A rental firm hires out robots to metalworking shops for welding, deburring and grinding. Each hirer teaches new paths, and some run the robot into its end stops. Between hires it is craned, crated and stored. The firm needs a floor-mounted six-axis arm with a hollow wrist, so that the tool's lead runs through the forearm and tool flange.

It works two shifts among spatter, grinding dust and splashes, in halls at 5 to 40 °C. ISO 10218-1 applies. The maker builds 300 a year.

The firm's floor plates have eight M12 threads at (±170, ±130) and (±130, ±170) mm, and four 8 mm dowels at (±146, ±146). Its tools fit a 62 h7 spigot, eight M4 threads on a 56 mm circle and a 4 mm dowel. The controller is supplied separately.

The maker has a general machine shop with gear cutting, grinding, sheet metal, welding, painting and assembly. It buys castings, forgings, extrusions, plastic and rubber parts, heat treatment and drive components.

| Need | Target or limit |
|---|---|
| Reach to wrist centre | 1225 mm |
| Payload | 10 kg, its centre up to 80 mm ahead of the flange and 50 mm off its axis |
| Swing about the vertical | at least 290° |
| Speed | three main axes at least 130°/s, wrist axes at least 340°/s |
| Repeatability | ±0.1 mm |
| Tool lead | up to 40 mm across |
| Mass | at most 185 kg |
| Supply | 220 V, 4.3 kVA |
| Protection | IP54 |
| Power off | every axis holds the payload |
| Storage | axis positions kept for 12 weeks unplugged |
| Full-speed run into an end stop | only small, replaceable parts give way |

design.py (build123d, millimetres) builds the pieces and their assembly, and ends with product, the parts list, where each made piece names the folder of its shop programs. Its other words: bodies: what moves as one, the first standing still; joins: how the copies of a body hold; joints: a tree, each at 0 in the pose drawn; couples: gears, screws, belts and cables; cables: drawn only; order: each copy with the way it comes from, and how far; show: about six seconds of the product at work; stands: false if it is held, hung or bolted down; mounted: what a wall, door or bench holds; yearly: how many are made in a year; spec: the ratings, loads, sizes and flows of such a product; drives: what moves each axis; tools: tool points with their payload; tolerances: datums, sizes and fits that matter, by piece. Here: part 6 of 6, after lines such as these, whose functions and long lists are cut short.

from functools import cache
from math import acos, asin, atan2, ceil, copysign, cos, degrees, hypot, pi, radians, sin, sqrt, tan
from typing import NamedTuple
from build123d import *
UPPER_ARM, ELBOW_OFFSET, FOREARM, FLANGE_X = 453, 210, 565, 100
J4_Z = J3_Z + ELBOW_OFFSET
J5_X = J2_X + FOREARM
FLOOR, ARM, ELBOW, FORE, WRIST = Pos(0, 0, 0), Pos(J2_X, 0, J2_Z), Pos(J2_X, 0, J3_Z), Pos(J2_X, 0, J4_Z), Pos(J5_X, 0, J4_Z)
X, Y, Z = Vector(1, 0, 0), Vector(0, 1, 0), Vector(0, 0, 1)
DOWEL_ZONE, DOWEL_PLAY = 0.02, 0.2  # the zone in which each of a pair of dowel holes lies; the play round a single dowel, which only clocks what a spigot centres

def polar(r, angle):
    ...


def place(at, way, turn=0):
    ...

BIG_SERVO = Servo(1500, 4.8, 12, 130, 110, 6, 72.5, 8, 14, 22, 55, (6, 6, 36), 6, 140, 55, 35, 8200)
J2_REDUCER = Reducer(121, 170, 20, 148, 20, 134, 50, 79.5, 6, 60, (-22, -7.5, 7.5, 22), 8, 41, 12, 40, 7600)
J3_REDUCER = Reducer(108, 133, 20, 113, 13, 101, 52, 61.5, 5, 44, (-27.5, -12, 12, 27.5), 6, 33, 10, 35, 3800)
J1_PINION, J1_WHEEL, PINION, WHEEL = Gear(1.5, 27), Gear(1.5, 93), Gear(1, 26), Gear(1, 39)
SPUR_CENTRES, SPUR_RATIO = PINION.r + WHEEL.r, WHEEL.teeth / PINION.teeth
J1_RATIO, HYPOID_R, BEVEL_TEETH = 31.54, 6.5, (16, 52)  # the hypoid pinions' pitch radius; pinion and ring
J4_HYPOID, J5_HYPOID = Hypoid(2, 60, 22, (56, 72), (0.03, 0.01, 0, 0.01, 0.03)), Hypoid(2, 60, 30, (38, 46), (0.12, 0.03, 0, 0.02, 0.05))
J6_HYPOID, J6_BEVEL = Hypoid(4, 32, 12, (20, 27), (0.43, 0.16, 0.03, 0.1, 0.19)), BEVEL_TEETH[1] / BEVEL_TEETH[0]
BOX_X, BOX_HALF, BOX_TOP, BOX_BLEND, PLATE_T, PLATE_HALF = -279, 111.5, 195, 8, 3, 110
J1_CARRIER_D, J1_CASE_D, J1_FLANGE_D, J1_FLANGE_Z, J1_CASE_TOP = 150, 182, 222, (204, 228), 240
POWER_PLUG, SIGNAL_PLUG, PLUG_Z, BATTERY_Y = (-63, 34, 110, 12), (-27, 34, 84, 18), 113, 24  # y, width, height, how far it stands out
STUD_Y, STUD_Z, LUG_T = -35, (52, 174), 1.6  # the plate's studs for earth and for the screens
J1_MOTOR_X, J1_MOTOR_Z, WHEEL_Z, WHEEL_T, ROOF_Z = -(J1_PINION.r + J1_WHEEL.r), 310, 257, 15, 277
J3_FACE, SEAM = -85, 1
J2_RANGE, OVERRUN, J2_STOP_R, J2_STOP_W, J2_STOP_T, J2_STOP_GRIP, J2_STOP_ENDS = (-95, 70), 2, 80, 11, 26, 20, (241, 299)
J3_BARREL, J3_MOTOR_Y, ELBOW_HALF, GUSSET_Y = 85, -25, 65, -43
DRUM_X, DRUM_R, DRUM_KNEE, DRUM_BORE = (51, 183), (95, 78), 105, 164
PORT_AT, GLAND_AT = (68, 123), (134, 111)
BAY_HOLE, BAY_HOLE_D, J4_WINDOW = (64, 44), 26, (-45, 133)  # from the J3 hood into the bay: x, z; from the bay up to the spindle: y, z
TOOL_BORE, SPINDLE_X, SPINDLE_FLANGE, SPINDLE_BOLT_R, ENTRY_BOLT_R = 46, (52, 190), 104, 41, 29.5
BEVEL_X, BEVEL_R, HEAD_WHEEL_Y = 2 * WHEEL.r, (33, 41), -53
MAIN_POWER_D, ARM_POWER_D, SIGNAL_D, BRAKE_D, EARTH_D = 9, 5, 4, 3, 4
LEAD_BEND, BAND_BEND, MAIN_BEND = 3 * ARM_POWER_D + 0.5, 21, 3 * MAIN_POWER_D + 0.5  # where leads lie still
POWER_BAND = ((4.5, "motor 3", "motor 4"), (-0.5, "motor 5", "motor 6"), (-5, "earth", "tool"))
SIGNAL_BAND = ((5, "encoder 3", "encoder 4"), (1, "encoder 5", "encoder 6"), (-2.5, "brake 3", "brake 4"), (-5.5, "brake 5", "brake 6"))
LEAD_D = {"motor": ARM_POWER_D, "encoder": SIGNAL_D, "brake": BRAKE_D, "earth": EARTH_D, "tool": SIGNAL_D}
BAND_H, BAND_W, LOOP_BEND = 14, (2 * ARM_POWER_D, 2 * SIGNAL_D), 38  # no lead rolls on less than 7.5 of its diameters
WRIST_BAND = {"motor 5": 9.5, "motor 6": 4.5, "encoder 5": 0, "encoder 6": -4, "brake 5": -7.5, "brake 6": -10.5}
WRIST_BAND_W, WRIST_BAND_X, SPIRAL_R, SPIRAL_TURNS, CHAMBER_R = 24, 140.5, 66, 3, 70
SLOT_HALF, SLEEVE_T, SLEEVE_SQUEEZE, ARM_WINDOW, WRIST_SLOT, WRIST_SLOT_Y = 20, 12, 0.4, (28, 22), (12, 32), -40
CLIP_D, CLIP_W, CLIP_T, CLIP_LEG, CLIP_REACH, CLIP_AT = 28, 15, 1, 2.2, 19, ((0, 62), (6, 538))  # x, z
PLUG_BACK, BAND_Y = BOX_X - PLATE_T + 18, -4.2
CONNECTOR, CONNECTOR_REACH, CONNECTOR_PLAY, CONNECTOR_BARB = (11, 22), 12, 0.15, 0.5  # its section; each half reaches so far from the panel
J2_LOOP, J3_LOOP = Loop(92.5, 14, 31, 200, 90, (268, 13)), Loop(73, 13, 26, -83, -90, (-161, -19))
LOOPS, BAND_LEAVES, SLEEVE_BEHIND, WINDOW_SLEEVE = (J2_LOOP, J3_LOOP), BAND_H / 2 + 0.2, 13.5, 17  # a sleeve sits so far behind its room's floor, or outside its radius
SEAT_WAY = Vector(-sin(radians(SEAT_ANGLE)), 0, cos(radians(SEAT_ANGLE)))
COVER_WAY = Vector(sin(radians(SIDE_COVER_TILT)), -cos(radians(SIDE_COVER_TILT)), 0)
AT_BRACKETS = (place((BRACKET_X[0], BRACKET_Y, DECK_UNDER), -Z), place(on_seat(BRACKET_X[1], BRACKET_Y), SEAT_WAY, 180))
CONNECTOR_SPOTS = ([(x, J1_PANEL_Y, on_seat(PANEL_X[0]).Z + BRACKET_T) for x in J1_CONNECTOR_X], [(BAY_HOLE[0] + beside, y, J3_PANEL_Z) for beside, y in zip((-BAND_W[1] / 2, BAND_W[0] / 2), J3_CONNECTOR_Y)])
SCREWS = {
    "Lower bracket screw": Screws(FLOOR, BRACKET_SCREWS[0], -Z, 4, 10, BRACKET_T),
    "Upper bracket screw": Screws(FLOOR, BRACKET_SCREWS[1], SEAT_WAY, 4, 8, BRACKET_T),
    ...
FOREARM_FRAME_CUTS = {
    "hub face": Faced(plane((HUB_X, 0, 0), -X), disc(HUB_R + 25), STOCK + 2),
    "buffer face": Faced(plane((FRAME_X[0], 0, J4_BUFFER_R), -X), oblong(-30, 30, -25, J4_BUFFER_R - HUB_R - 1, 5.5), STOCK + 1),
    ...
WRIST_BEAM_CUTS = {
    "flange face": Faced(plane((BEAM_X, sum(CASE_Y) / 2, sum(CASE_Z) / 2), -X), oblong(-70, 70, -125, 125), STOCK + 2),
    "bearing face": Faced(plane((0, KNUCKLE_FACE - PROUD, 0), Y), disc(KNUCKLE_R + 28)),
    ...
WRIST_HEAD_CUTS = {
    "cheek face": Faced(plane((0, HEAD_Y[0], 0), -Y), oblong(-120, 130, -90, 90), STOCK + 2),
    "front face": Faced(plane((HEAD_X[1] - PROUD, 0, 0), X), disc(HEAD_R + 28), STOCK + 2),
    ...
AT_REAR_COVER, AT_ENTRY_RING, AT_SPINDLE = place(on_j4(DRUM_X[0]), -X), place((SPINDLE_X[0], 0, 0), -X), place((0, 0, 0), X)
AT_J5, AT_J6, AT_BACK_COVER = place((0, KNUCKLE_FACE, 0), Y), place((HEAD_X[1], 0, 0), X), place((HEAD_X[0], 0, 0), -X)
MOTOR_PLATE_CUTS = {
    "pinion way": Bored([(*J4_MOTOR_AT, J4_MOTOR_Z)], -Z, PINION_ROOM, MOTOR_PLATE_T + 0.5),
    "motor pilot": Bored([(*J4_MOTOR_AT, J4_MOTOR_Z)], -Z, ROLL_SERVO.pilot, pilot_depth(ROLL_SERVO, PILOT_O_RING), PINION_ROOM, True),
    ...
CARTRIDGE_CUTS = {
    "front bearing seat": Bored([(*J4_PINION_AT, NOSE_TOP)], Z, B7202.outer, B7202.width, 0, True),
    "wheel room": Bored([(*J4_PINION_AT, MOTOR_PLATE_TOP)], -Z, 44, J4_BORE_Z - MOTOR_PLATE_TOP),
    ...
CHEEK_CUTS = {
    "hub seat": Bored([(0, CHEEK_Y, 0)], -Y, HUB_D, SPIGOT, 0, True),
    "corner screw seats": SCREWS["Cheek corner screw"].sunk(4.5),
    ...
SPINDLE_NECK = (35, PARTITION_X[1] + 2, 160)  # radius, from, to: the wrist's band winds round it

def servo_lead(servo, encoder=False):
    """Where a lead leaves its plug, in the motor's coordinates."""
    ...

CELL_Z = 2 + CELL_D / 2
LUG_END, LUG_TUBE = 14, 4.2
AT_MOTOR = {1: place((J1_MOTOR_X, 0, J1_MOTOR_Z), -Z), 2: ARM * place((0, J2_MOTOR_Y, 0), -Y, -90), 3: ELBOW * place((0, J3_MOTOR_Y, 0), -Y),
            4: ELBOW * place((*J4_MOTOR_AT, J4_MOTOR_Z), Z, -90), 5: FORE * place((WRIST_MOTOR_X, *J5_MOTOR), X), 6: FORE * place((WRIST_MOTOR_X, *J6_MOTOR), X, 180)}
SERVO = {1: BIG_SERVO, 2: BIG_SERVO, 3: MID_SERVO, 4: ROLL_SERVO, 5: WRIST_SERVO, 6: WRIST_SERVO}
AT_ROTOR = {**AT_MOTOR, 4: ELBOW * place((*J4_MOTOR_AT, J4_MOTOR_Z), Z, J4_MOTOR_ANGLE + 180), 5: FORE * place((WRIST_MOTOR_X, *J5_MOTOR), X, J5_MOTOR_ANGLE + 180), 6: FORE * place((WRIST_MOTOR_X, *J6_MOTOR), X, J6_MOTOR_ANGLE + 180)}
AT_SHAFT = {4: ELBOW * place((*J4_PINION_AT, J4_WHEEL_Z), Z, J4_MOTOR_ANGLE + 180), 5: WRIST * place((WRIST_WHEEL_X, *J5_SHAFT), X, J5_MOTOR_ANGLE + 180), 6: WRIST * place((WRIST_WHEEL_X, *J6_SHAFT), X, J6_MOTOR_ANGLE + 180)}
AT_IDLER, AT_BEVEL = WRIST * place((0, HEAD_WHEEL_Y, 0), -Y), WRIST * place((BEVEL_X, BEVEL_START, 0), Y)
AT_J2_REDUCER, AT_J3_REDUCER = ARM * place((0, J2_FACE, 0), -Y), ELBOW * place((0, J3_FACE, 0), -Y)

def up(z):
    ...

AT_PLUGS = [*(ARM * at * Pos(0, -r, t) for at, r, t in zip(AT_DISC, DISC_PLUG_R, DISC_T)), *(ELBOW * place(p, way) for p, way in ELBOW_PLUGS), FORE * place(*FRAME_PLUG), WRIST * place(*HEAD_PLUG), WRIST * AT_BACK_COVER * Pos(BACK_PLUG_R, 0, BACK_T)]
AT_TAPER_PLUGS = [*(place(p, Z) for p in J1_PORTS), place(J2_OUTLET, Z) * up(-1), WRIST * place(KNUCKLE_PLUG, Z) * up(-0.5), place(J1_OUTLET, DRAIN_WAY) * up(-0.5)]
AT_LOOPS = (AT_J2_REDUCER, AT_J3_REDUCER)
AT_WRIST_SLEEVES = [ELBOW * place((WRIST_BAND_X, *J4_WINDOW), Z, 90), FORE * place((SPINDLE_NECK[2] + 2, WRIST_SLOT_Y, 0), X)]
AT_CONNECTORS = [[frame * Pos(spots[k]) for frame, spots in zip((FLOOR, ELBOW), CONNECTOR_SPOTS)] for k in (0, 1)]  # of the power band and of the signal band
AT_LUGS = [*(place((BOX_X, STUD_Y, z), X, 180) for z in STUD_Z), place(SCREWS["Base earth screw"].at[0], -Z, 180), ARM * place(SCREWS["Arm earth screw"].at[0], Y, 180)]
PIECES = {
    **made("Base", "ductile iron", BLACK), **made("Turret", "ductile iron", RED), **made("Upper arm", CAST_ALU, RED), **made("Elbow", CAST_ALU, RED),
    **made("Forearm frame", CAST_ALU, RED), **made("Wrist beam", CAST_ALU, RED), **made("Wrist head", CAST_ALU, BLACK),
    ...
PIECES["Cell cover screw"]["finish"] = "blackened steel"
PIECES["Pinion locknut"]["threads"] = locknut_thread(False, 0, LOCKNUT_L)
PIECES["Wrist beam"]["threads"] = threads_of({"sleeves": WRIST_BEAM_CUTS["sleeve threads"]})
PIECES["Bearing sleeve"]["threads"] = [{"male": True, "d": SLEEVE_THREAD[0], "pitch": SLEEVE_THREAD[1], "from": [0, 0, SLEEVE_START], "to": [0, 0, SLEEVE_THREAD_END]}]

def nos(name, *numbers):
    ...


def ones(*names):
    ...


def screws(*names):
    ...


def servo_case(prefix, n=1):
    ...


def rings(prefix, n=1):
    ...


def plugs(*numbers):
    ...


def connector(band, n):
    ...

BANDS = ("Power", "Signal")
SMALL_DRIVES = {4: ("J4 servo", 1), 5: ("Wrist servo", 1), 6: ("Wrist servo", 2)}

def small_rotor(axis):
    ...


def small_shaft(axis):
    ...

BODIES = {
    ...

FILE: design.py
    "elbow": [*ones("Elbow", "J3 reducer case", "J3 case O-ring", "J3 input seal", "J3 hood", "J4 hood", "J3 stop", "J4 buffer", "Elbow port", "Elbow fitting", "J4 motor plate", "J4 cartridge", "J4 rear cover", "J4 front bearing outer", "J4 rear bearing outer"),
              *ones("Cartridge O-ring", "Rear cover O-ring", "Small motor O-ring", "J3 buffer", "J3 cable sleeve", "Spindle cable sleeve", "Outlet screw"), *nos("Stop dowel", 1, 2), *nos("Dowel", 5, 6),
              *servo_case("J3 servo"), *servo_case("J4 servo"), *nos("J4 seal", 1, 2), *nos("J4 pinion bearing outer", 1, 2), *plugs(3, 4, 5, 6),
              *ones("Recess cover", "J3 panel"), *connector("Power", 2), *connector("Signal", 2), *screws("Recess cover screw", "J3 panel screw"),
              *screws("J3 case screw", "J3 motor screw", "J3 hood screw", "J3 stop screw", "J4 hood screw", "J4 motor screw", "Cartridge screw", "Motor plate screw", "Rear cover screw", "Port screw", "Elbow buffer screw")],
    "J3 rotor": ones("J3 servo rotor", "J3 servo key", "J3 reducer input", "J3 input screw"),
    **{f"J{axis} rotor": small_rotor(axis) for axis in SMALL_DRIVES}, **{f"J{axis} shaft": small_shaft(axis) for axis in SMALL_DRIVES},
    "forearm": [*ones("Forearm frame", "J4 spindle", "J4 hypoid ring", "Spindle key", "J4 front bearing inner", "J4 rear bearing inner", "Entry ring", "Forearm hood", "Wrist beam", "Side cover", "Crossed roller outer", "Bearing ring", "Wrist seal"),
                "J4 buffer-2", *plugs(7), *servo_case("Wrist servo", 1), *servo_case("Wrist servo", 2), *nos("Shaft bearing outer", 1, 2, 3, 4), *nos("Tail bearing outer", 1, 2), *nos("Bearing shim", 1, 2), *nos("Bearing sleeve", 1, 2), "Taper plug-4",
                *nos("Ring gear shim", 1, 2), "Spindle cable sleeve-2", *nos("Small motor O-ring", 2, 3), *nos("Dowel", 3, 4, 7),
                *screws("Frame buffer screw", "Entry ring screw", "Frame screw", "J5 motor screw", "J6 motor screw", "Forearm hood screw", "Lower tab screw", "Upper tab screw", "Beam screw", "Side cover screw", "J5 ring screw")],
    "head": [*ones("Wrist head", "Cheek", "J5 hub", "J5 hypoid ring", "Crossed roller inner", "Back cover", "Bore seal"), "Crossed roller outer-2", "Bearing ring-2", "Wrist seal-2", *nos("Paired bearing outer", 1, 2), *nos("Bevel bearing outer", 1, 2), *nos("Dowel", 1, 2), *plugs(8, 9),
             "Bevel shim-1", "Ring gear shim-3", *screws("J5 gear screw", "Cheek screw", "Head screw", "Cheek corner screw", "J6 ring screw", "Back cover screw")],
    "J6 idler": [*ones("Idler shaft", "J6 hypoid ring", "J6 ring shim", "J6 ring key", "Head wheel", "Head wheel key"), "Bearing spacer-2", *nos("Paired bearing inner", 1, 2), *nos("Wheel washer", 3, 4), *nos("Wheel screw", 3, 4)],
    "J6 bevel": ["J6 bevel pinion-1", "Head wheel-2", "Head wheel key-2", *nos("Bevel bearing inner", 1, 2)],
    "flange": [*ones("Tool flange", "J6 bevel ring", "Bore sleeve"), "Crossed roller inner-2", "Ring gear shim-4", *screws("Bevel ring screw")],
}


def listed(vector):
    return [round(v, 4) + 0.0 for v in vector]


def way_of(at, local=Z):
    """A direction of a piece, as the piece stands."""
    return (at * Pos(local)).position - at.position


def hinge(name, on, moves, at, span=None):
    return {"name": name, "type": "hinge", "on": on, "moves": moves, "at": listed(at.position), "axis": listed(way_of(at)), **({"range": span} if span else {})}


JOINTS = [
    hinge("J1", "base", "turret", up(J1_FLANGE_Z[0]), [-154, 154]),
    # The two ranges meet in one corner: with J2 at its rear end the J4 hood reaches the J1 hood from J3 -73 on, and the controller fences that off.
    hinge("J2", "turret", "upper arm", AT_J2_REDUCER, list(J2_RANGE)),
    hinge("J3", "upper arm", "elbow", AT_J3_REDUCER, [-80, 80]),
    hinge("J4", "elbow", "forearm", FORE * AT_SPINDLE * up(DRUM_X[1]), [-155, 155]),
    hinge("J5", "forearm", "head", WRIST * AT_J5, [-130, 120]),
    hinge("J6", "head", "flange", WRIST * AT_J6, [-360, 360]),
    hinge("J1 input", "turret", "J1 input", up(J1_CASE_TOP)),
    *(hinge(f"J{axis} rotor", on, f"J{axis} rotor", AT_ROTOR[axis]) for axis, on in zip(AT_ROTOR, ("turret", "turret", "elbow", "elbow", "forearm", "forearm"))),
    *(hinge(f"J{axis} shaft", on, f"J{axis} shaft", AT_SHAFT[axis]) for axis, on in zip(AT_SHAFT, ("elbow", "forearm", "forearm"))),
    hinge("J6 idler", "head", "J6 idler", WRIST * place((0, HEAD_WHEEL_Y, 0), Y)),
    hinge("J6 bevel", "head", "J6 bevel", AT_BEVEL),
]


def couple(follows, drive, ratio, follower, driver, unit=False):
    return {"follows": follows, "drive": drive, "ratio": ratio, "between": [follower, driver], **({"unit": True} if unit else {})}


# J6's train passes through the J5 axis, so 3.25 degrees of J5 turn J6 by one, which the controller takes out; the couples leave that share out
COUPLES = [
    couple("J1 input", "J1", -J1_RATIO, "J1 reducer input-1", "J1 reducer carrier-1", True),
    couple("J1 rotor", "J1 input", J1_WHEEL.teeth / J1_PINION.teeth, "J1 pinion-1", "J1 centre wheel-1"),
    couple("J2 rotor", "J2", J2_REDUCER.ratio, "J2 reducer input-1", "J2 reducer output-1", True),
    couple("J3 rotor", "J3", -J3_REDUCER.ratio, "J3 reducer input-1", "J3 reducer output-1", True),
    couple("J4 shaft", "J4", -J4_HYPOID.ratio, "J4 hypoid pinion-1", "J4 hypoid ring-1"),
    couple("J5 shaft", "J5", J5_HYPOID.ratio, "J5 hypoid pinion-1", "J5 hypoid ring-1"),
    couple("J6 bevel", "J6", J6_BEVEL, "J6 bevel pinion-1", "J6 bevel ring-1"),
    couple("J6 idler", "J6 bevel", -1, "Head wheel-1", "Head wheel-2"),
    couple("J6 shaft", "J6 idler", J6_HYPOID.ratio, "J6 hypoid pinion-1", "J6 hypoid ring-1"),
    *(couple(f"J{axis} rotor", f"J{axis} shaft", -SPUR_RATIO, f"Spur pinion-{axis - 3}", f"Spur wheel-{axis - 3}") for axis in SMALL_DRIVES),
]

RATIO = {1: J1_RATIO * J1_WHEEL.teeth / J1_PINION.teeth, 2: J2_REDUCER.ratio, 3: J3_REDUCER.ratio, 4: SPUR_RATIO * J4_HYPOID.ratio, 5: SPUR_RATIO * J5_HYPOID.ratio, 6: SPUR_RATIO * J6_HYPOID.ratio * J6_BEVEL}
EFFICIENCY, SPEED, OVERLOAD = {1: 0.78, 2: 0.79, 3: 0.79, 4: 0.74, 5: 0.77, 6: 0.7}, {1: 164, 2: 149, 3: 185, 4: 384, 5: 396, 6: 461}, 2.5
MOTORS = {1: ("Main servo", 1), 2: ("Main servo", 2), 3: ("J3 servo", 1), **SMALL_DRIVES}


def drive(axis):
    (prefix, n), rated = MOTORS[axis], SERVO[axis].torque * RATIO[axis] * EFFICIENCY[axis]
    return {"joint": f"J{axis}", "by": [f"{prefix} stator-{n}", f"{prefix} rotor-{n}"], "rated": round(rated), "peak": round(rated * OVERLOAD), "speed": SPEED[axis], "brake": True, **({"with": "J5"} if axis == 6 else {})}


PRESSED = [
    ("Tube seal-1", "Turret-1"), ("J2 input seal-1", "Turret-1"), ("J3 input seal-1", "Elbow-1"), ("J4 seal-1", "Elbow-1"), ("J4 seal-2", "J4 rear cover-1"), ("Wrist seal-1", "Bearing ring-1"), ("Wrist seal-2", "Bearing ring-2"),
    *((copy, "J4 spindle-1") for copy in ones("J4 front bearing inner", "J4 rear bearing inner", "J4 hypoid ring")), ("J4 front bearing outer-1", "Elbow-1"), ("J4 rear bearing outer-1", "J4 rear cover-1"),
    *((copy, "Turret-1") for copy in nos("J2 stop dowel", 1, 2, 3)), *((copy, "Upper arm-1") for copy in nos("Window plug", 1, 2)),
    ("Bore seal-1", "Back cover-1"), ("Bore sleeve-1", "Tool flange-1"), ("Head wheel-2", "J6 bevel pinion-1"),
    *((copy, "J4 hypoid pinion-1") for copy in nos("J4 pinion bearing inner", 1, 2)),
    *((copy, "Idler shaft-1") for copy in (*nos("Paired bearing inner", 1, 2), "Head wheel-1", "J6 hypoid ring-1")),
    *zip(nos("Shaft bearing inner", 1, 2, 3, 4) + nos("Tail bearing inner", 1, 2), ones(*["J5 hypoid pinion"] * 2, *["J6 hypoid pinion"] * 2) + nos("Wrist shaft", 1, 2)),
    *((copy, "J6 bevel pinion-1") for copy in nos("Bevel bearing inner", 1, 2)),
    *zip(nos("Cross pin", 1, 2), nos("Wrist shaft", 1, 2)),
    *((copy, piece) for k, piece in enumerate(ones("Cheek", "Forearm frame", "J4 cartridge")) for copy in nos("Dowel", 2 * k + 1, 2 * k + 2)),
    *((copy, "Elbow-1") for copy in nos("Stop dowel", 1, 2)), *zip(nos("Output dowel", 1, 2), ones("J2 reducer output", "J3 reducer output")), ("Carrier dowel-1", "J1 reducer carrier-1"), ("Dowel-7", "J4 spindle-1"),
    *zip(ones("J2 cable sleeve", "J3 cable sleeve") + nos("Arm cable sleeve", 1, 2) + nos("Spindle cable sleeve", 1, 2), ones("Turret", "Elbow", "Upper arm", "Upper arm", "Elbow", "J4 spindle")),
]
SNAPPED = [("Encoder battery-1", "Cell holder-1"), *((f"{band} band socket-{n}", panel) for band in BANDS for n, panel in enumerate(ones("J1 panel", "J3 panel"), 1))]
# Retaining compound, and polyurethane adhesive for the buffer and the rim seals. Screws that clamp metal get threadlocker too, which seals the through holes, and the gear rooms' flat joints get anaerobic sealant; the joins leave both out
BONDED = [("J5 hypoid pinion-1", "Wrist shaft-1"), ("J6 hypoid pinion-1", "Wrist shaft-2"), ("J3 buffer-1", "J3 stop-1"), ("J2 rim seal-1", "Upper arm-1"), ("J3 rim seal-1", "Upper arm-1")]


def put(copies, way=None, travel=60):
    step = {"put": [copies] if isinstance(copies, str) else copies}
    return step if way is None else {**step, "from": listed(way), "travel": travel}


def screw_in(*names):
    return [put(screws(name), SCREWS[name].way, SCREWS[name].length + 5) for name in names]


def group(name, *steps):
    return {"group": name, "steps": list(steps)}


def stretched(copy):
    return {"put": [copy], "in_place": "opened"}


def motor_group(axis, key, *on_shaft_end):
    (prefix, n), at = MOTORS[axis], AT_ROTOR[axis]
    return group(f"J{axis} motor", put([*servo_case(prefix, n), f"{prefix} rotor-{n}"]), put(key, way_of(at, X), 15), *(put(copy, way_of(at)) for copy in on_shaft_end))

def small_motor_group(axis):
    return motor_group(axis, *small_rotor(axis)[1:])


def wheel_steps(axis, washer, screw):
    n, at = axis - 3, AT_SHAFT[axis]
    return [put(f"Wheel key-{n}", way_of(at, X), 8), *(put(copy, -way_of(at), 30) for copy in (f"Spur wheel-{n}", washer, screw))]


def wrist_shaft_steps(axis):
    """A pinion shaft with its bearings goes into its bore against a pack of shims, and gets its sleeve and wheel."""
    n = axis - 4
    return [put(f"Bearing shim-{n}", -X, 95),
            group(f"J{axis} pinion shaft", put(f"J{axis} hypoid pinion-1"), *(put(rings("Shaft bearing", k), -X, 45) for k in (2 * n, 2 * n - 1)), put(f"Pinion locknut-{n}", -X, 40),
                  put(f"Wrist shaft-{n}", -X, 30), put(f"Cross pin-{n}", way_of(AT_SHAFT[axis], X), 20), put(rings("Tail bearing", n), -X, 90)),
            put(f"@J{axis} pinion shaft", -X, 160), put(f"Bearing sleeve-{n}", -X, 150), *wheel_steps(axis, f"Wheel washer-{n}", f"Wheel screw-{n}")]


def reducer_steps(axis):
    """The input gear goes on the motor's shaft, and enters its seal from the dry side."""
    dowels, stop = ([put(nos("J2 stop dowel", 1, 2, 3), -Y, 20)], [put("J2 stop-1", -Y, 30), *screw_in("J2 stop screw")]) if axis == 2 else ([], [])
    return [put(f"J{axis} input seal-1", Y, 40), *dowels, group(f"J{axis} reducer", put([f"J{axis} reducer {part}-1" for part in ("case", "output")]), stretched(f"J{axis} case O-ring-1"), put(f"Output dowel-{axis - 1}", -Y, 30)),
            put(f"@J{axis} reducer", -Y, 90), *screw_in(f"J{axis} case screw"), *stop,
            motor_group(axis, "Main servo key-2" if axis == 2 else "J3 servo key-1", f"J{axis} reducer input-1", f"J{axis} input screw-1"), put(f"@J{axis} motor", Y, 230),
            *screw_in(f"J{axis} motor screw"), put(f"Output O-ring-{axis - 1}", -Y, 10)]


def bracket_steps(end):
    name, n = ("Lower bracket", "Upper bracket")[end], end + 1
    return [group(name, put(f"{name}-1"), put([f"Harness clip-{n}", f"Harness clip liner-{n}"], Y, 10), put(f"Clip nut-{n}", X, 15), put(f"Clip screw-{n}", -Y, 20)), put(f"@{name}", way_of(AT_BRACKETS[end]), 40), *screw_in(f"{name} screw")]


def panel_steps(n):
    """A bracket, and the two connectors in which a section of the harness meets the next."""
    name, panel_way, connector_way = (("J1 panel", [listed(SEAT_WAY * 20)], [[0, 0, 30]]), ("J3 panel", [[0, 5, 0], [0, 0, -100]], [[0, 0, 26], [0, 160, 0]]))[n - 1]
    return [{"put": [f"{name}-1"], "path": panel_way}, *screw_in(f"{name} screw"), *({"put": connector(band, n), "path": connector_way} for band in BANDS)]


# Each section of the harness comes tested and with its plugs on, and is laid where a comment says; the steps leave the leads out
ORDER = [
    put("Base-1"),
    group("turret", put("Turret-1"), put("Tube seal-1", -Z, 90),
          group("J1 reducer", put(ones("J1 reducer carrier", "J1 reducer case", "J1 reducer input")), stretched("J1 case O-ring-1"), put("J1 carrier O-ring-1", -Z, 10), put("Carrier dowel-1", -Z, 20), put("J1 centre wheel-1", Z, 20), *screw_in("Centre wheel screw")),
          put("@J1 reducer", -Z, 90), *screw_in("J1 case screw")),
    put("@turret", Z, 90), *screw_in("J1 carrier screw"), put("Tube O-ring-1", -Z, 10), put("Cable tube-1", -Z, 140), *screw_in("Tube screw"),
    # the first section goes up the tube, to the first two motors and the J1 panel
    put("Ring terminal-3", -Z, 10), *screw_in("Base earth screw"), *bracket_steps(0), put("Floor cover-1", -Z, 10), *screw_in("Floor cover screw"), put("J1 motor O-ring-1", Z, 20),
    motor_group(1, *ones("Main servo key", "J1 pinion", "J1 pinion washer", "J1 pinion screw")), put("@J1 motor", Z, 300), *screw_in("J1 motor screw"), *bracket_steps(1),
    *reducer_steps(2),
    # on the bench the second section is drawn through the arm, and its greased loops are laid into the arm's rooms, which hold two thirds of them
    group("arm", put("Upper arm-1"), put(nos("Grease way O-ring", 1, 3), -Y, 10), put(nos("Grease way O-ring", 2, 4), Y, 10),
          put(nos("J2 buffer", 1, 2), Y, 50), put("Ring terminal-4", Y, 50), *screw_in("J2 buffer screw", "Arm earth screw"), put(ones("J2 rim seal", "J3 rim seal"), Y, 10),
          {"put": ["Arm cable sleeve-1"], "path": [[0, 0, 16], [0, -40.5, 0], [0, 0, -100], [0, -60, 0]]}, {"put": ["Arm cable sleeve-2"], "path": [[0, 0, -16], [0, -39.5, 0], [0, 0, 85], [0, -60, 0]]},
          *({"put": [f"Window plug-{n}"], "path": [[0, 0, z], [0, -60, 0]]} for n, z in ((1, -25), (2, 25)))),
    # the arm hangs in front of the turret while the section's two lower plugs go through the slot
    put("J2 cable sleeve-1", -Y, 70), put("@arm", -Y, 70), put("J2 bolt disc-1", -Y, 80), *screw_in("J2 large screw", "J2 small screw"), *panel_steps(1),
    group("elbow", put("Elbow-1"), put("J4 seal-1", -X, 80),
          # the third section is threaded through the spindle's flange and wound round its neck; its other end goes down through the open chamber into the bay
          group("spindle", put("J4 spindle-1"), put(rings("J4 front bearing"), -X, 140), put("Spindle cable sleeve-2", X, 35), put("Dowel-7", X, 20)),
          {"put": ["Spindle cable sleeve-1"], "path": [[0, 0, 70], [70, 0, 0]]}, put("@spindle", X, 140),
          group("cartridge", put("J4 cartridge-1"), put(nos("Dowel", 5, 6), -Z, 20), put("Outlet screw-1", Y, 15),
                group("J4 pinion shaft", put("J4 hypoid pinion-1"), put("J4 pinion shim-1", -Z, 45), put(rings("J4 pinion bearing", 2), -Z, 45)), put("@J4 pinion shaft", Z, 45),
                put("Bearing spacer-1", -Z, 40), put(rings("J4 pinion bearing", 1), -Z, 40), *wheel_steps(4, "Pinion washer-4", "J4 shaft screw-1"), put("J4 motor plate-1", -Z, 20), *screw_in("Cartridge screw"),
                put("Small motor O-ring-1", -Z, 10), small_motor_group(4), put("@J4 motor", -Z, 50), *screw_in("J4 motor screw"), put("Cartridge O-ring-1", Z, 45)),
          put("@cartridge", -Z, 110), *screw_in("Motor plate screw"), put("Recess cover-1", -Z, 10), *screw_in("Recess cover screw"),
          put("Ring gear shim-2", -X, 40), put("Spindle key-1", Y, 12), put("J4 hypoid ring-1", -X, 50), put("Ring gear shim-1", -X, 20), put("Rear cover O-ring-1", -X, 10),
          group("rear cover", put("J4 rear cover-1"), put(rings("J4 rear bearing"), -X, 30), put("J4 seal-2", -X, 20)), put("@rear cover", -X, 30), *screw_in("Rear cover screw"), put("Entry ring-1", -X, 20), *screw_in("Entry ring screw"),
          *reducer_steps(3), put(nos("Stop dowel", 1, 2), Z, 20), put("J3 stop-1", Z, 20), put("J3 buffer-1", -Y, 25), put("J4 buffer-1", X, 20), *screw_in("J3 stop screw", "Elbow buffer screw")),
    # the second section's upper plugs go through the elbow's slot as the elbow goes on
    put("@elbow", Y, 80), put("J3 bolt disc-1", -Y, 60), *screw_in("J3 large screw", "J3 small screw"), put("J3 cable sleeve-1", Y, 70), *panel_steps(2),
    group("frame", put("Forearm frame-1"), put("J4 buffer-2", -X, 20), *screw_in("Frame buffer screw"), put(nos("Dowel", 3, 4), X, 20), put(nos("Small motor O-ring", 2, 3), -X, 10),
          small_motor_group(6), put("@J6 motor", -X, 160), put(screws("J6 motor screw"), -X, 140), small_motor_group(5), put("@J5 motor", -X, 160), put(screws("J5 motor screw"), -X, 140)),
    put("@frame", X, 30), *screw_in("Frame screw"),
    group("wrist", put("Wrist beam-1"), *wrist_shaft_steps(5), *wrist_shaft_steps(6),
          group("hub", put("J5 hub-1"), put(rings("Crossed roller", 1), -Y, 20), put(rings("Paired bearing", 1), Y, 20), put("Bearing spacer-2", -Y, 20), put(rings("Paired bearing", 2), -Y, 20),
                put("Ring gear shim-3", -Y, 10), put("J5 hypoid ring-1", -Y, 20), *screw_in("J5 gear screw"),
                put("Idler shaft-1", Y, 70), put("J6 ring shim-1", -Y, 25), put("J6 ring key-1", X, 5), put("J6 hypoid ring-1", -Y, 30), put("Wheel washer-4", -Y, 10), put("Wheel screw-4", -Y, 20)),
          put("@hub", Y, 60), put("Bearing ring-1", Y, 50), *screw_in("J5 ring screw"), put("Wrist seal-1", Y, 50), put("Cheek-1", Y, 40), *screw_in("Cheek screw"), put(nos("Dowel", 1, 2), Y, 20),
          put("Head wheel key-1", X, 8), *(put(copy, Y, 30) for copy in ("Head wheel-1", "Wheel washer-3", "Wheel screw-3")),
          group("bevel", put("J6 bevel pinion-1"), put(rings("Bevel bearing", 1), -Y, 40), put("Head wheel key-2", X, 8), put("Head wheel-2", -Y, 30), put(rings("Bevel bearing", 2), -Y, 20)),
          put("Bevel shim-1", Y, 30), put("@bevel", Y, 40), put("Wrist head-1", Y, 60), *screw_in("Head screw", "Cheek corner screw"),
          group("flange", put("Tool flange-1"), put(rings("Crossed roller", 2), -X, 20), put("Ring gear shim-4", -X, 10), put("J6 bevel ring-1", -X, 20), *screw_in("Bevel ring screw"), put("Bore sleeve-1", -X, 30)),
          put("@flange", X, 65), put("Bearing ring-2", X, 40), *screw_in("J6 ring screw"), put("Wrist seal-2", X, 40),
          group("back cover", put("Back cover-1"), put("Bore seal-1", X, 15)), put("@back cover", -X, 15), *screw_in("Back cover screw"),
          put("Side cover-1", COVER_WAY, 20), *screw_in("Side cover screw")),
    put("@wrist", X, 90), *screw_in("Beam screw"),
    group("connector plate", put("Connector plate-1"), put(ones("Power connector", "Encoder connector"), -X, 30),
          put("Cell holder-1", X, 20), *screw_in("Connector screw", "Holder screw", "Stud screw"), put("Encoder battery-1", -X, 25), put("Cell cover-1", -X, 10), *screw_in("Cell cover screw"),
          put(nos("Ring terminal", 1, 2), X, 10), put(nos("Stud nut", 1, 2), X, 10)),
    put("@connector plate", -X, 40), put("Rating plate back-1", -Y, 10), put("Rating plate-1", -Y, 10), put("J1 buffer-1", Y, 20), put("J1 buffer-2", -Y, 20), *screw_in("Plate screw", "Rating screw", "Left buffer screw", "Right buffer screw"),
    *(put(copy, way_of(at), 15) for n, at in enumerate(AT_PLUGS) for copy in plugs(n + 1)[::-1]), *(put(f"Taper plug-{n}", way_of(at), 15) for n, at in enumerate(AT_TAPER_PLUGS, 1)),
    put("Fitting ring-1", -Y, 20), put("Elbow port-1", -Y, 20), *screw_in("Fitting ring screw", "Port screw"), put(ones("Turret fitting", "Elbow fitting"), -Y, 20),
    put("J1 hood-1", Z, 260), put("J2 hood-1", Y, 140), put("J3 hood-1", Y, 190), put("J4 hood-1", -Z, 120), put("Forearm hood-1", -Y, 120),
    *screw_in("J1 hood rear screw", "J1 hood top screw", "J2 hood screw", "J3 hood screw", "J4 hood screw", "Forearm hood screw", "Lower tab screw", "Upper tab screw"),
]

# ================================================================ harness
# It runs inside the arm. Its moving bands lie in greased PTFE sleeves, and J1's part in a wrap that pads it for the clips; these are left out
# A lead or band is a list of stations: (body, point, direction, and the side that its rows are counted toward).
def bent(bend, *corners, step=400):
    """Points and directions along straights that are joined by bends."""
    points = [Vector(c) for c in corners]
    ways = [(b - a).normalized() for a, b in zip(points, points[1:])]
    path = [(points[0], ways[0])]
    for corner, a, b in zip(points[1:], ways, ways[1:] + ways[-1:]):
        half, start = radians(a.get_angle(b) / 2), path[-1][0]
        end = corner - a * bend * tan(half)
        parts = ceil(((end - start).dot(a) - 0.3) / step)
        path += [(start + (end - start) * (k + 1) / parts, a) for k in range(parts)]
        if half > 0.01:
            path += [(corner + (b - a).normalized() * bend * (1 / cos(half) - 1), (a + b).normalized()), (corner + b * bend * tan(half), b)]
    return path


def on(body, frame, path):
    return [(body, (frame * Pos(p)).position, way_of(frame, w), way_of(frame, side)) for p, w, side in path]


def reverse(band):
    return [(body, p, -w, side) for body, p, w, side in band[::-1]]


def onward(band, frame, bend, ahead, *corners, behind=0, into=()):
    """A band continued: straight ahead by a length, through corners of its last link, and into another, which it meets from so far behind; its longer stretches take the twist."""
    body, p, w, side = band[-1]
    ends = [into[0][1] - into[0][2] * behind, into[0][1]] if into else []
    path, run = [band[-1]], [0]
    for p, w in bent(bend, p, p + w * ahead, *((frame * Pos(c)).position for c in corners), *ends)[1:]:
        _, before, way, side = path[-1]
        path.append((body, p, w, side - (way + w) * side.dot(w) / (1 + way.dot(w))))
        run.append(run[-1] + (p - before).length ** 2)
    twist = atan2(path[-1][3].cross(into[0][3]).dot(w), path[-1][3].dot(into[0][3])) if into else 0
    path = [(body, p, w, side * cos(a) + w.cross(side) * sin(a)) for (_, p, w, side), s in zip(path, run) for a in [twist * s / run[-1]]]
    return band + path[1:] + list(into[1:])


def strand(band, row, layer=0):
    """What lies beside a band's centre line."""
    return [(body, p + side * row + w.cross(side) * layer, w, side) for body, p, w, side in band]


def leads_of(band, rows):
    return {name: strand(band, row, s * LEAD_D[name.split()[0]] / 2) for row, *names in rows for name, s in zip(names, (-1, 1))}


def rolling_loop(end, k):
    """From the sleeve in a housing's slot along the floor of its room, through a bend that rolls with the joint, back along the arm's floor and out through its window."""
    loop, at, housing = LOOPS[end], AT_LOOPS[end], ("turret", "elbow")[end]
    way, low, slot = copysign(1, loop.turns[k] - loop.slot), BAND_H / 2 + 0.5 - loop.deep, radians(loop.slot) * loop.r
    start, turn, leaves, high = slot + way * BAND_LEAVES, radians(loop.turns[k]) * loop.r + way * LOOP_BEND, 25 / loop.r, low + 2 * LOOP_BEND
    flat = bent(BAND_BEND - 1, (start, 0, -loop.deep - SLEEVE_BEHIND - SLEEVE_T), (start, 0, low), (start + way * BAND_BEND, 0, low))[:-1]
    flat += bent(LOOP_BEND, flat[-1][0], (turn, 0, low), (turn, 0, high), ((radians(loop.window) + way * leaves) * loop.r, 0, high), step=30)[1:]
    band = [station for p, w in flat for a in [degrees(p.X / loop.r)] for station in
            on("upper arm" if p.Z > high - 1 else housing, at, [(Vector(*polar(loop.r, a), p.Z), Vector(*polar(w.X, a + 90), w.Z), Vector(*polar(w.Z, a + 90), -w.X) * way)])]
    beside = BAND_W[not k] / 2
    return onward(band, at * Rot(0, 0, loop.window), BAND_BEND - 3, (loop.r * sin(leaves) - beside) / cos(leaves), (loop.r + WINDOW_SLEEVE + SLEEVE_T, way * beside, high))


def trunk():
    """From behind the sockets through a loop that lets the connector plate come out, up through both clips and the cable tube."""
    low, high = (on(body, Pos(x, 0, z), [(Z * s * CLIP_W / 2, Z, Y) for s in (-1, 1)]) for body, (x, z) in zip(("base", "turret"), CLIP_AT))
    down = onward(reverse(low), FLOOR, MAIN_BEND, MAIN_BEND + 0.5, (0, -40, CLIP_AT[0][1] - CLIP_W / 2 - MAIN_BEND - 0.5))
    return reverse(onward(down, FLOOR, MAIN_BEND + 10, 62, (-70, -102, 30), (-115, -35, PLUG_Z), (-175, -35, PLUG_Z))) + high


def socketed(lead, plug, n):
    """A lead from its place on the back of a socket."""
    return on("base", FLOOR, [(Vector(PLUG_BACK, plug[0] + 9.5 * (n % 2 - 0.5), PLUG_Z + 10 * (n // 2 - 2)), X, Z)]) + lead


def arm_band(k):
    """The power or the signal band as far as J3's sleeve, and from there round the J3 motor into the elbow's bay; each part passes a connector."""
    j2, j3, beside = rolling_loop(0, k), reverse(rolling_loop(1, k)), (1 - 2 * k) * BAND_W[not k] / 2
    down, rising = (on(body, at, [(way * z, way, Y * way.Z) for z in (-CONNECTOR_REACH, CONNECTOR_REACH)]) for body, at, way in zip(("turret", "elbow"), AT_CONNECTORS[k], (-Z, Z)))
    band = onward(strand(trunk(), BAND_Y, beside), FLOOR, BAND_BEND, BAND_BEND, behind=CLIP_AT[1][1] + CLIP_W / 2 + BAND_BEND - down[0][1].Z, into=down)
    band = onward(band, FLOOR, BAND_BEND, band[-1][1].Z - j2[0][1].Z, behind=46, into=j2)
    band = onward(band, FLOOR, 5 * BAND_BEND, 30, behind=30, into=j3)
    x, y, z = CONNECTOR_SPOTS[1][k]
    round_motor = onward(band[-1:], ELBOW, BAND_BEND, y - J3_FACE - J3_LOOP.deep - SLEEVE_BEHIND - SLEEVE_T, (37, y, -42), behind=9, into=rising)
    return band, onward(round_motor, ELBOW, BAND_BEND, BAY_HOLE[1] - z - CONNECTOR_REACH, *((x, J3_MOTOR_Y + 1 - BAND_BEND, BAY_HOLE[1] + rise) for rise in (0, BAND_BEND)))[1:]


def sections(lead):
    """A lead, parted at each connector that it passes."""
    spots = [at.position for band in AT_CONNECTORS for at in band]
    inside = lambda p: any(abs(q.X) < CONNECTOR[0] / 2 and abs(q.Y) < CONNECTOR[1] / 2 and abs(q.Z) < 1 for q in (p - spot for spot in spots))
    cuts = [k for k in range(1, len(lead)) if inside((lead[k - 1][1] + lead[k][1]) / 2)]
    return [lead[a:b] for a, b in zip([0, *cuts], [*cuts, None])]


def wrist_lead(row):
    """From the sleeve under the dry chamber of J4 round the spindle, and out through the sleeve in its flange."""
    at, x, inner, steps = FORE * AT_SPINDLE, WRIST_BAND_X - row, hypot(WRIST_SLOT_Y, row), 12 * SPIRAL_TURNS
    bend, last = SPINDLE_NECK[2] + 0.5 - x, radians(180) - atan2(row, -WRIST_SLOT_Y)
    lead = on("elbow", AT_WRIST_SLEEVES[0], [(Vector(0, row, z), Z, Y) for z in (0, SLEEVE_T)])
    for k in range(steps):
        r, a = SPIRAL_R + (inner - SPIRAL_R) * k / steps, degrees(last + bend / inner) - 30 * k
        lead += on("forearm" if 2 * k > steps else "elbow", at, [(Vector(*polar(r, a), x), Vector(polar(1, a - 90)), Z)])
    flat = bent(bend, (last * inner + bend, 0, x), (last * inner, 0, x), (last * inner, 0, SPINDLE_X[1]))
    return lead + on("forearm", at, [(Vector(*polar(inner, a), p.Z), Vector(*polar(w.X, a + 90), w.Z), Y) for p, w in flat for a in [degrees(p.X / inner)]])


def into_motor(lead, frame, bend, ahead, corners, name, way, straight):
    """A lead on to its plug, which it meets along a way; a brake's pair lies beside the motor's lead."""
    kind, axis = name.split()
    servo, at = SERVO[int(axis)], AT_MOTOR[int(axis)]
    plug = (at * Pos(servo_lead(servo, kind == "encoder") + Z * (4.5 if kind == "brake" else 0))).position
    end = (frame.inverse() * Pos(plug - way * (servo.encoder / 3 if abs(way.dot(way_of(at))) > 0.5 else servo.side / 9))).position
    return onward(lead, frame, bend, ahead, *corners, end - way * straight, end)


def harness():
    top, main, leads, beyond = CLIP_AT[1][1] + CLIP_W / 2, [], {}, {}
    for axis, layer, corners, way, straight in ((1, 4.5, [(-19, 62, top + MAIN_BEND)], -Y, 47.5), (2, -4.5, [(10, 68, top + MAIN_BEND), (10, 50, 410), (104, 50, 410)], X, 55)):
        main.append(socketed(into_motor(strand(trunk(), BAND_Y + (BAND_H + MAIN_POWER_D) / 2, layer), FLOOR, MAIN_BEND, MAIN_BEND, corners, f"motor {axis}", way, straight), POWER_PLUG, axis - 1))
    leads["encoder 1"] = into_motor(strand(trunk(), 1.5, 11), FLOOR, 13.5, 13.5, [], "encoder 1", -Z, top + 13.5 - J1_MOTOR_Z - BIG_SERVO.stator - BIG_SERVO.brake - BIG_SERVO.encoder * 5 / 6)
    leads["encoder 2"] = into_motor(strand(trunk(), 1.5, -11), FLOOR, LEAD_BEND, LEAD_BEND, [(17, 46, top + LEAD_BEND), (17, 46, 437), (116, 50, 437)], "encoder 2", X, 40)
    for k, rows in enumerate((POWER_BAND, SIGNAL_BAND)):
        for found, band in zip((leads, beyond), arm_band(k)):
            found.update(leads_of(band, rows))
    for name, ahead, straight in (("motor 3", 85, 30), ("brake 3", 75, 30), ("encoder 3", 100, 27)):
        leads[name] = into_motor(leads[name], ELBOW, LEAD_BEND, ahead, [], name, Z, straight)
    for name, x, way, straight in (("motor 4", 123, -Z, 30), ("brake 4", 128, -Z, 30), ("encoder 4", 136, -X, 13)):
        leads[name] = into_motor(leads[name] + beyond[name], ELBOW, 3 * LEAD_D[name.split()[0]] + 0.3, 12, [(76, -42, 91), (x, -44, 91), (x, -19, 70)], name, way, straight)
    for name, row in WRIST_BAND.items():
        lead = onward(leads[name] + beyond[name], ELBOW, LEAD_BEND, 8, (74, J4_WINDOW[0], 107 + row), behind=J4_WINDOW[1] - 107 - row, into=wrist_lead(row))
        leads[name] = into_motor(lead, FORE, LEAD_BEND, 33, [(226, -72, 8 + row / 3)] if "encoder" not in name else [], name, Z if "5" in name else -Z, 30)
    leads["tool"] = onward(leads["tool"] + beyond["tool"], ELBOW, LEAD_BEND, 10, (PORT_AT[0] + 2, -44, 100), (PORT_AT[0] + 2, -44, PORT_AT[1]), (PORT_AT[0] + 2, -ELBOW_HALF, PORT_AT[1]))
    terminal = on("upper arm", AT_LUGS[3], [(Vector(LUG_END, 0, LUG_TUBE / 2), -X, Z)])
    leaves = next(k for k, (body, p, *_) in enumerate(leads["earth"]) if body == "upper arm" and (p - terminal[0][1]).length < 50)
    leads["earth"] = leads["earth"][:leaves + 1] + on("upper arm", AT_LUGS[3], [(Vector(LUG_END + 16, 1.5, 4.5), -X, Z)]) + terminal
    green = [name for name in leads if name.split()[0] in ("encoder", "tool")]
    for plug, first, names in ((POWER_PLUG, 2, [name for name in leads if name not in green]), (SIGNAL_PLUG, 2, green)):
        leads.update({name: socketed(leads[name], plug, n) for n, name in enumerate(names, first)})
    lugs = [(at * Pos(LUG_END, 0, LUG_TUBE / 2)).position for at in AT_LUGS]
    wire = lambda bend, *corners: [("base", p, w, None) for p, w in bent(bend, *corners)]
    plus, minus = (wire(6, *((BOX_X + CELL_Z, BATTERY_Y, PLUG_Z + s * z) for z in (29, 39)), (-250, BATTERY_Y, PLUG_Z + s * 39), *((x, SIGNAL_PLUG[0] + 7, PLUG_Z + s * 29) for x in (-250, PLUG_BACK))) for s in (1, -1))
    side, screen, pole = POWER_PLUG[0] - 8, SIGNAL_PLUG[0] - 7, POWER_PLUG[0] + 10
    earth = [wire(9, lugs[0], (lugs[0].X, side, STUD_Z[0]), (-245, side, STUD_Z[0]), (-245, side, 72), (PLUG_BACK, side, 72)),
             wire(9, lugs[1], (lugs[1].X, side, STUD_Z[1]), (-230, side, STUD_Z[1]), (-230, screen, 143), (PLUG_BACK, screen, 143)),
             wire(20, lugs[2], lugs[2] - X * 36, (-110, 60, 100), (-180, 60, 55), (-215, pole, 70), (PLUG_BACK, pole, 70))]
    finish = {"motor": "#d9641e rubber", "brake": "#d9641e rubber", "encoder": "#2f7d4f rubber", "tool": "#2f7d4f rubber", "earth": "#b5c22a rubber"}
    kinds = [(main, MAIN_POWER_D, finish["motor"]), *(([lead], LEAD_D[kind], finish[kind]) for name, lead in leads.items() for kind in name.split()[:1]), ([plus], 2, "red rubber"), ([minus], 2, "black rubber"), (earth, 3, finish["earth"])]
    return [{"d": d, "finish": colour, "through": [[body, listed(p), listed(w)] for body, p, w, _ in part]} for some, d, colour in kinds for lead in some for part in sections(lead)]


def located(holes):
    """The places of a pair of dowel holes are held closer than the general tolerance."""
    return {"features": [{"at": listed(Vector(p) - holes.way), "d": holes.d, "position": DOWEL_ZONE} for p in holes.at]}


DOWELLED = {"Cheek": CHEEK_CUTS, "Wrist head": WRIST_HEAD_CUTS, "Forearm frame": FOREARM_FRAME_CUTS, "Wrist beam": WRIST_BEAM_CUTS, "J4 motor plate": MOTOR_PLATE_CUTS, "J4 cartridge": CARTRIDGE_CUTS}

product = {
    "name": "Six-axis hollow-wrist robot arm, 1225 mm reach, 10 kg payload",
    "yearly": 300,
    "pieces": PIECES,
    "bodies": BODIES,
    "joins": [[*pair, kind] for kind, pairs in (("press", PRESSED), ("snap", SNAPPED), ("glue", BONDED)) for pair in pairs],
    "tolerances": {name: located(cuts["dowel holes"]) for name, cuts in DOWELLED.items()},
    "joints": JOINTS,
    "couples": COUPLES,
    "drives": [drive(axis) for axis in MOTORS],
    "tools": [{"on": "Tool flange-1", "at": [J5_X + FLANGE_X, 0, J4_Z], "payload_kg": 10}],
    # The drives stand in the controller's cabinet, with their breaker and fuses; its stop button cuts their supply, and its leads end at the base's two sockets.
    # Motor rail, 220 V three-phase from six servo drives: J1 and J2 7.5 A (19 A peak) on 1.5 mm2, J3 4.2 A (10.5), J4 2.8 A (7), J5 and J6 1.6 A (4) on 0.5 mm2.
    # Brake rail, 24 V 2.8 A from the cabinet, one relay output an axis: a pair in the 9 mm leads of J1 and J2, and an orange 3 mm lead of its own to each of J3 to J6.
    # Encoder rail, 5 V 0.9 A from the drives, with RS-485 and the 3.6 V battery's pair: each motor's green lead. All six share the socket's two supply poles.
    # Tool signals, 24 V 2 A from the controller's inputs and outputs: the green lead to the elbow's socket.
    # Earth, on bare metal: leads from the power socket to the plate's lower stud, to the base and to the upper arm; each motor's earth core earths its link. The screens end on the upper stud.
    "cables": harness(),
    "order": ORDER,
    "show": [{"move": {"J1": -55, "J2": -20, "J3": -10, "J5": 55}, "seconds": 1.2}, {"move": {"J2": -48, "J3": 8, "J4": -30, "J5": 50, "J6": -120}, "seconds": 1},
             {"move": {"J1": 40, "J4": 40, "J6": 240}, "seconds": 2, "steady": True}, {"move": {"J1": 110, "J2": 20, "J3": -30, "J4": 125, "J5": -70}, "seconds": 1.2},
             {"move": {f"J{axis}": 0 for axis in MOTORS}, "seconds": 1.4}],
    "stands": False,
    "mounted": ["Base-1"],
    # The hoods, the connector plate and the three sheet covers are set on a bead of sealant, and the hood of the controller's leads shuts its four holes; the joins leave the sealant out
    "spec": {"grams": 155000, "volts": 220, "watts": 4300, "ip": 54},
}
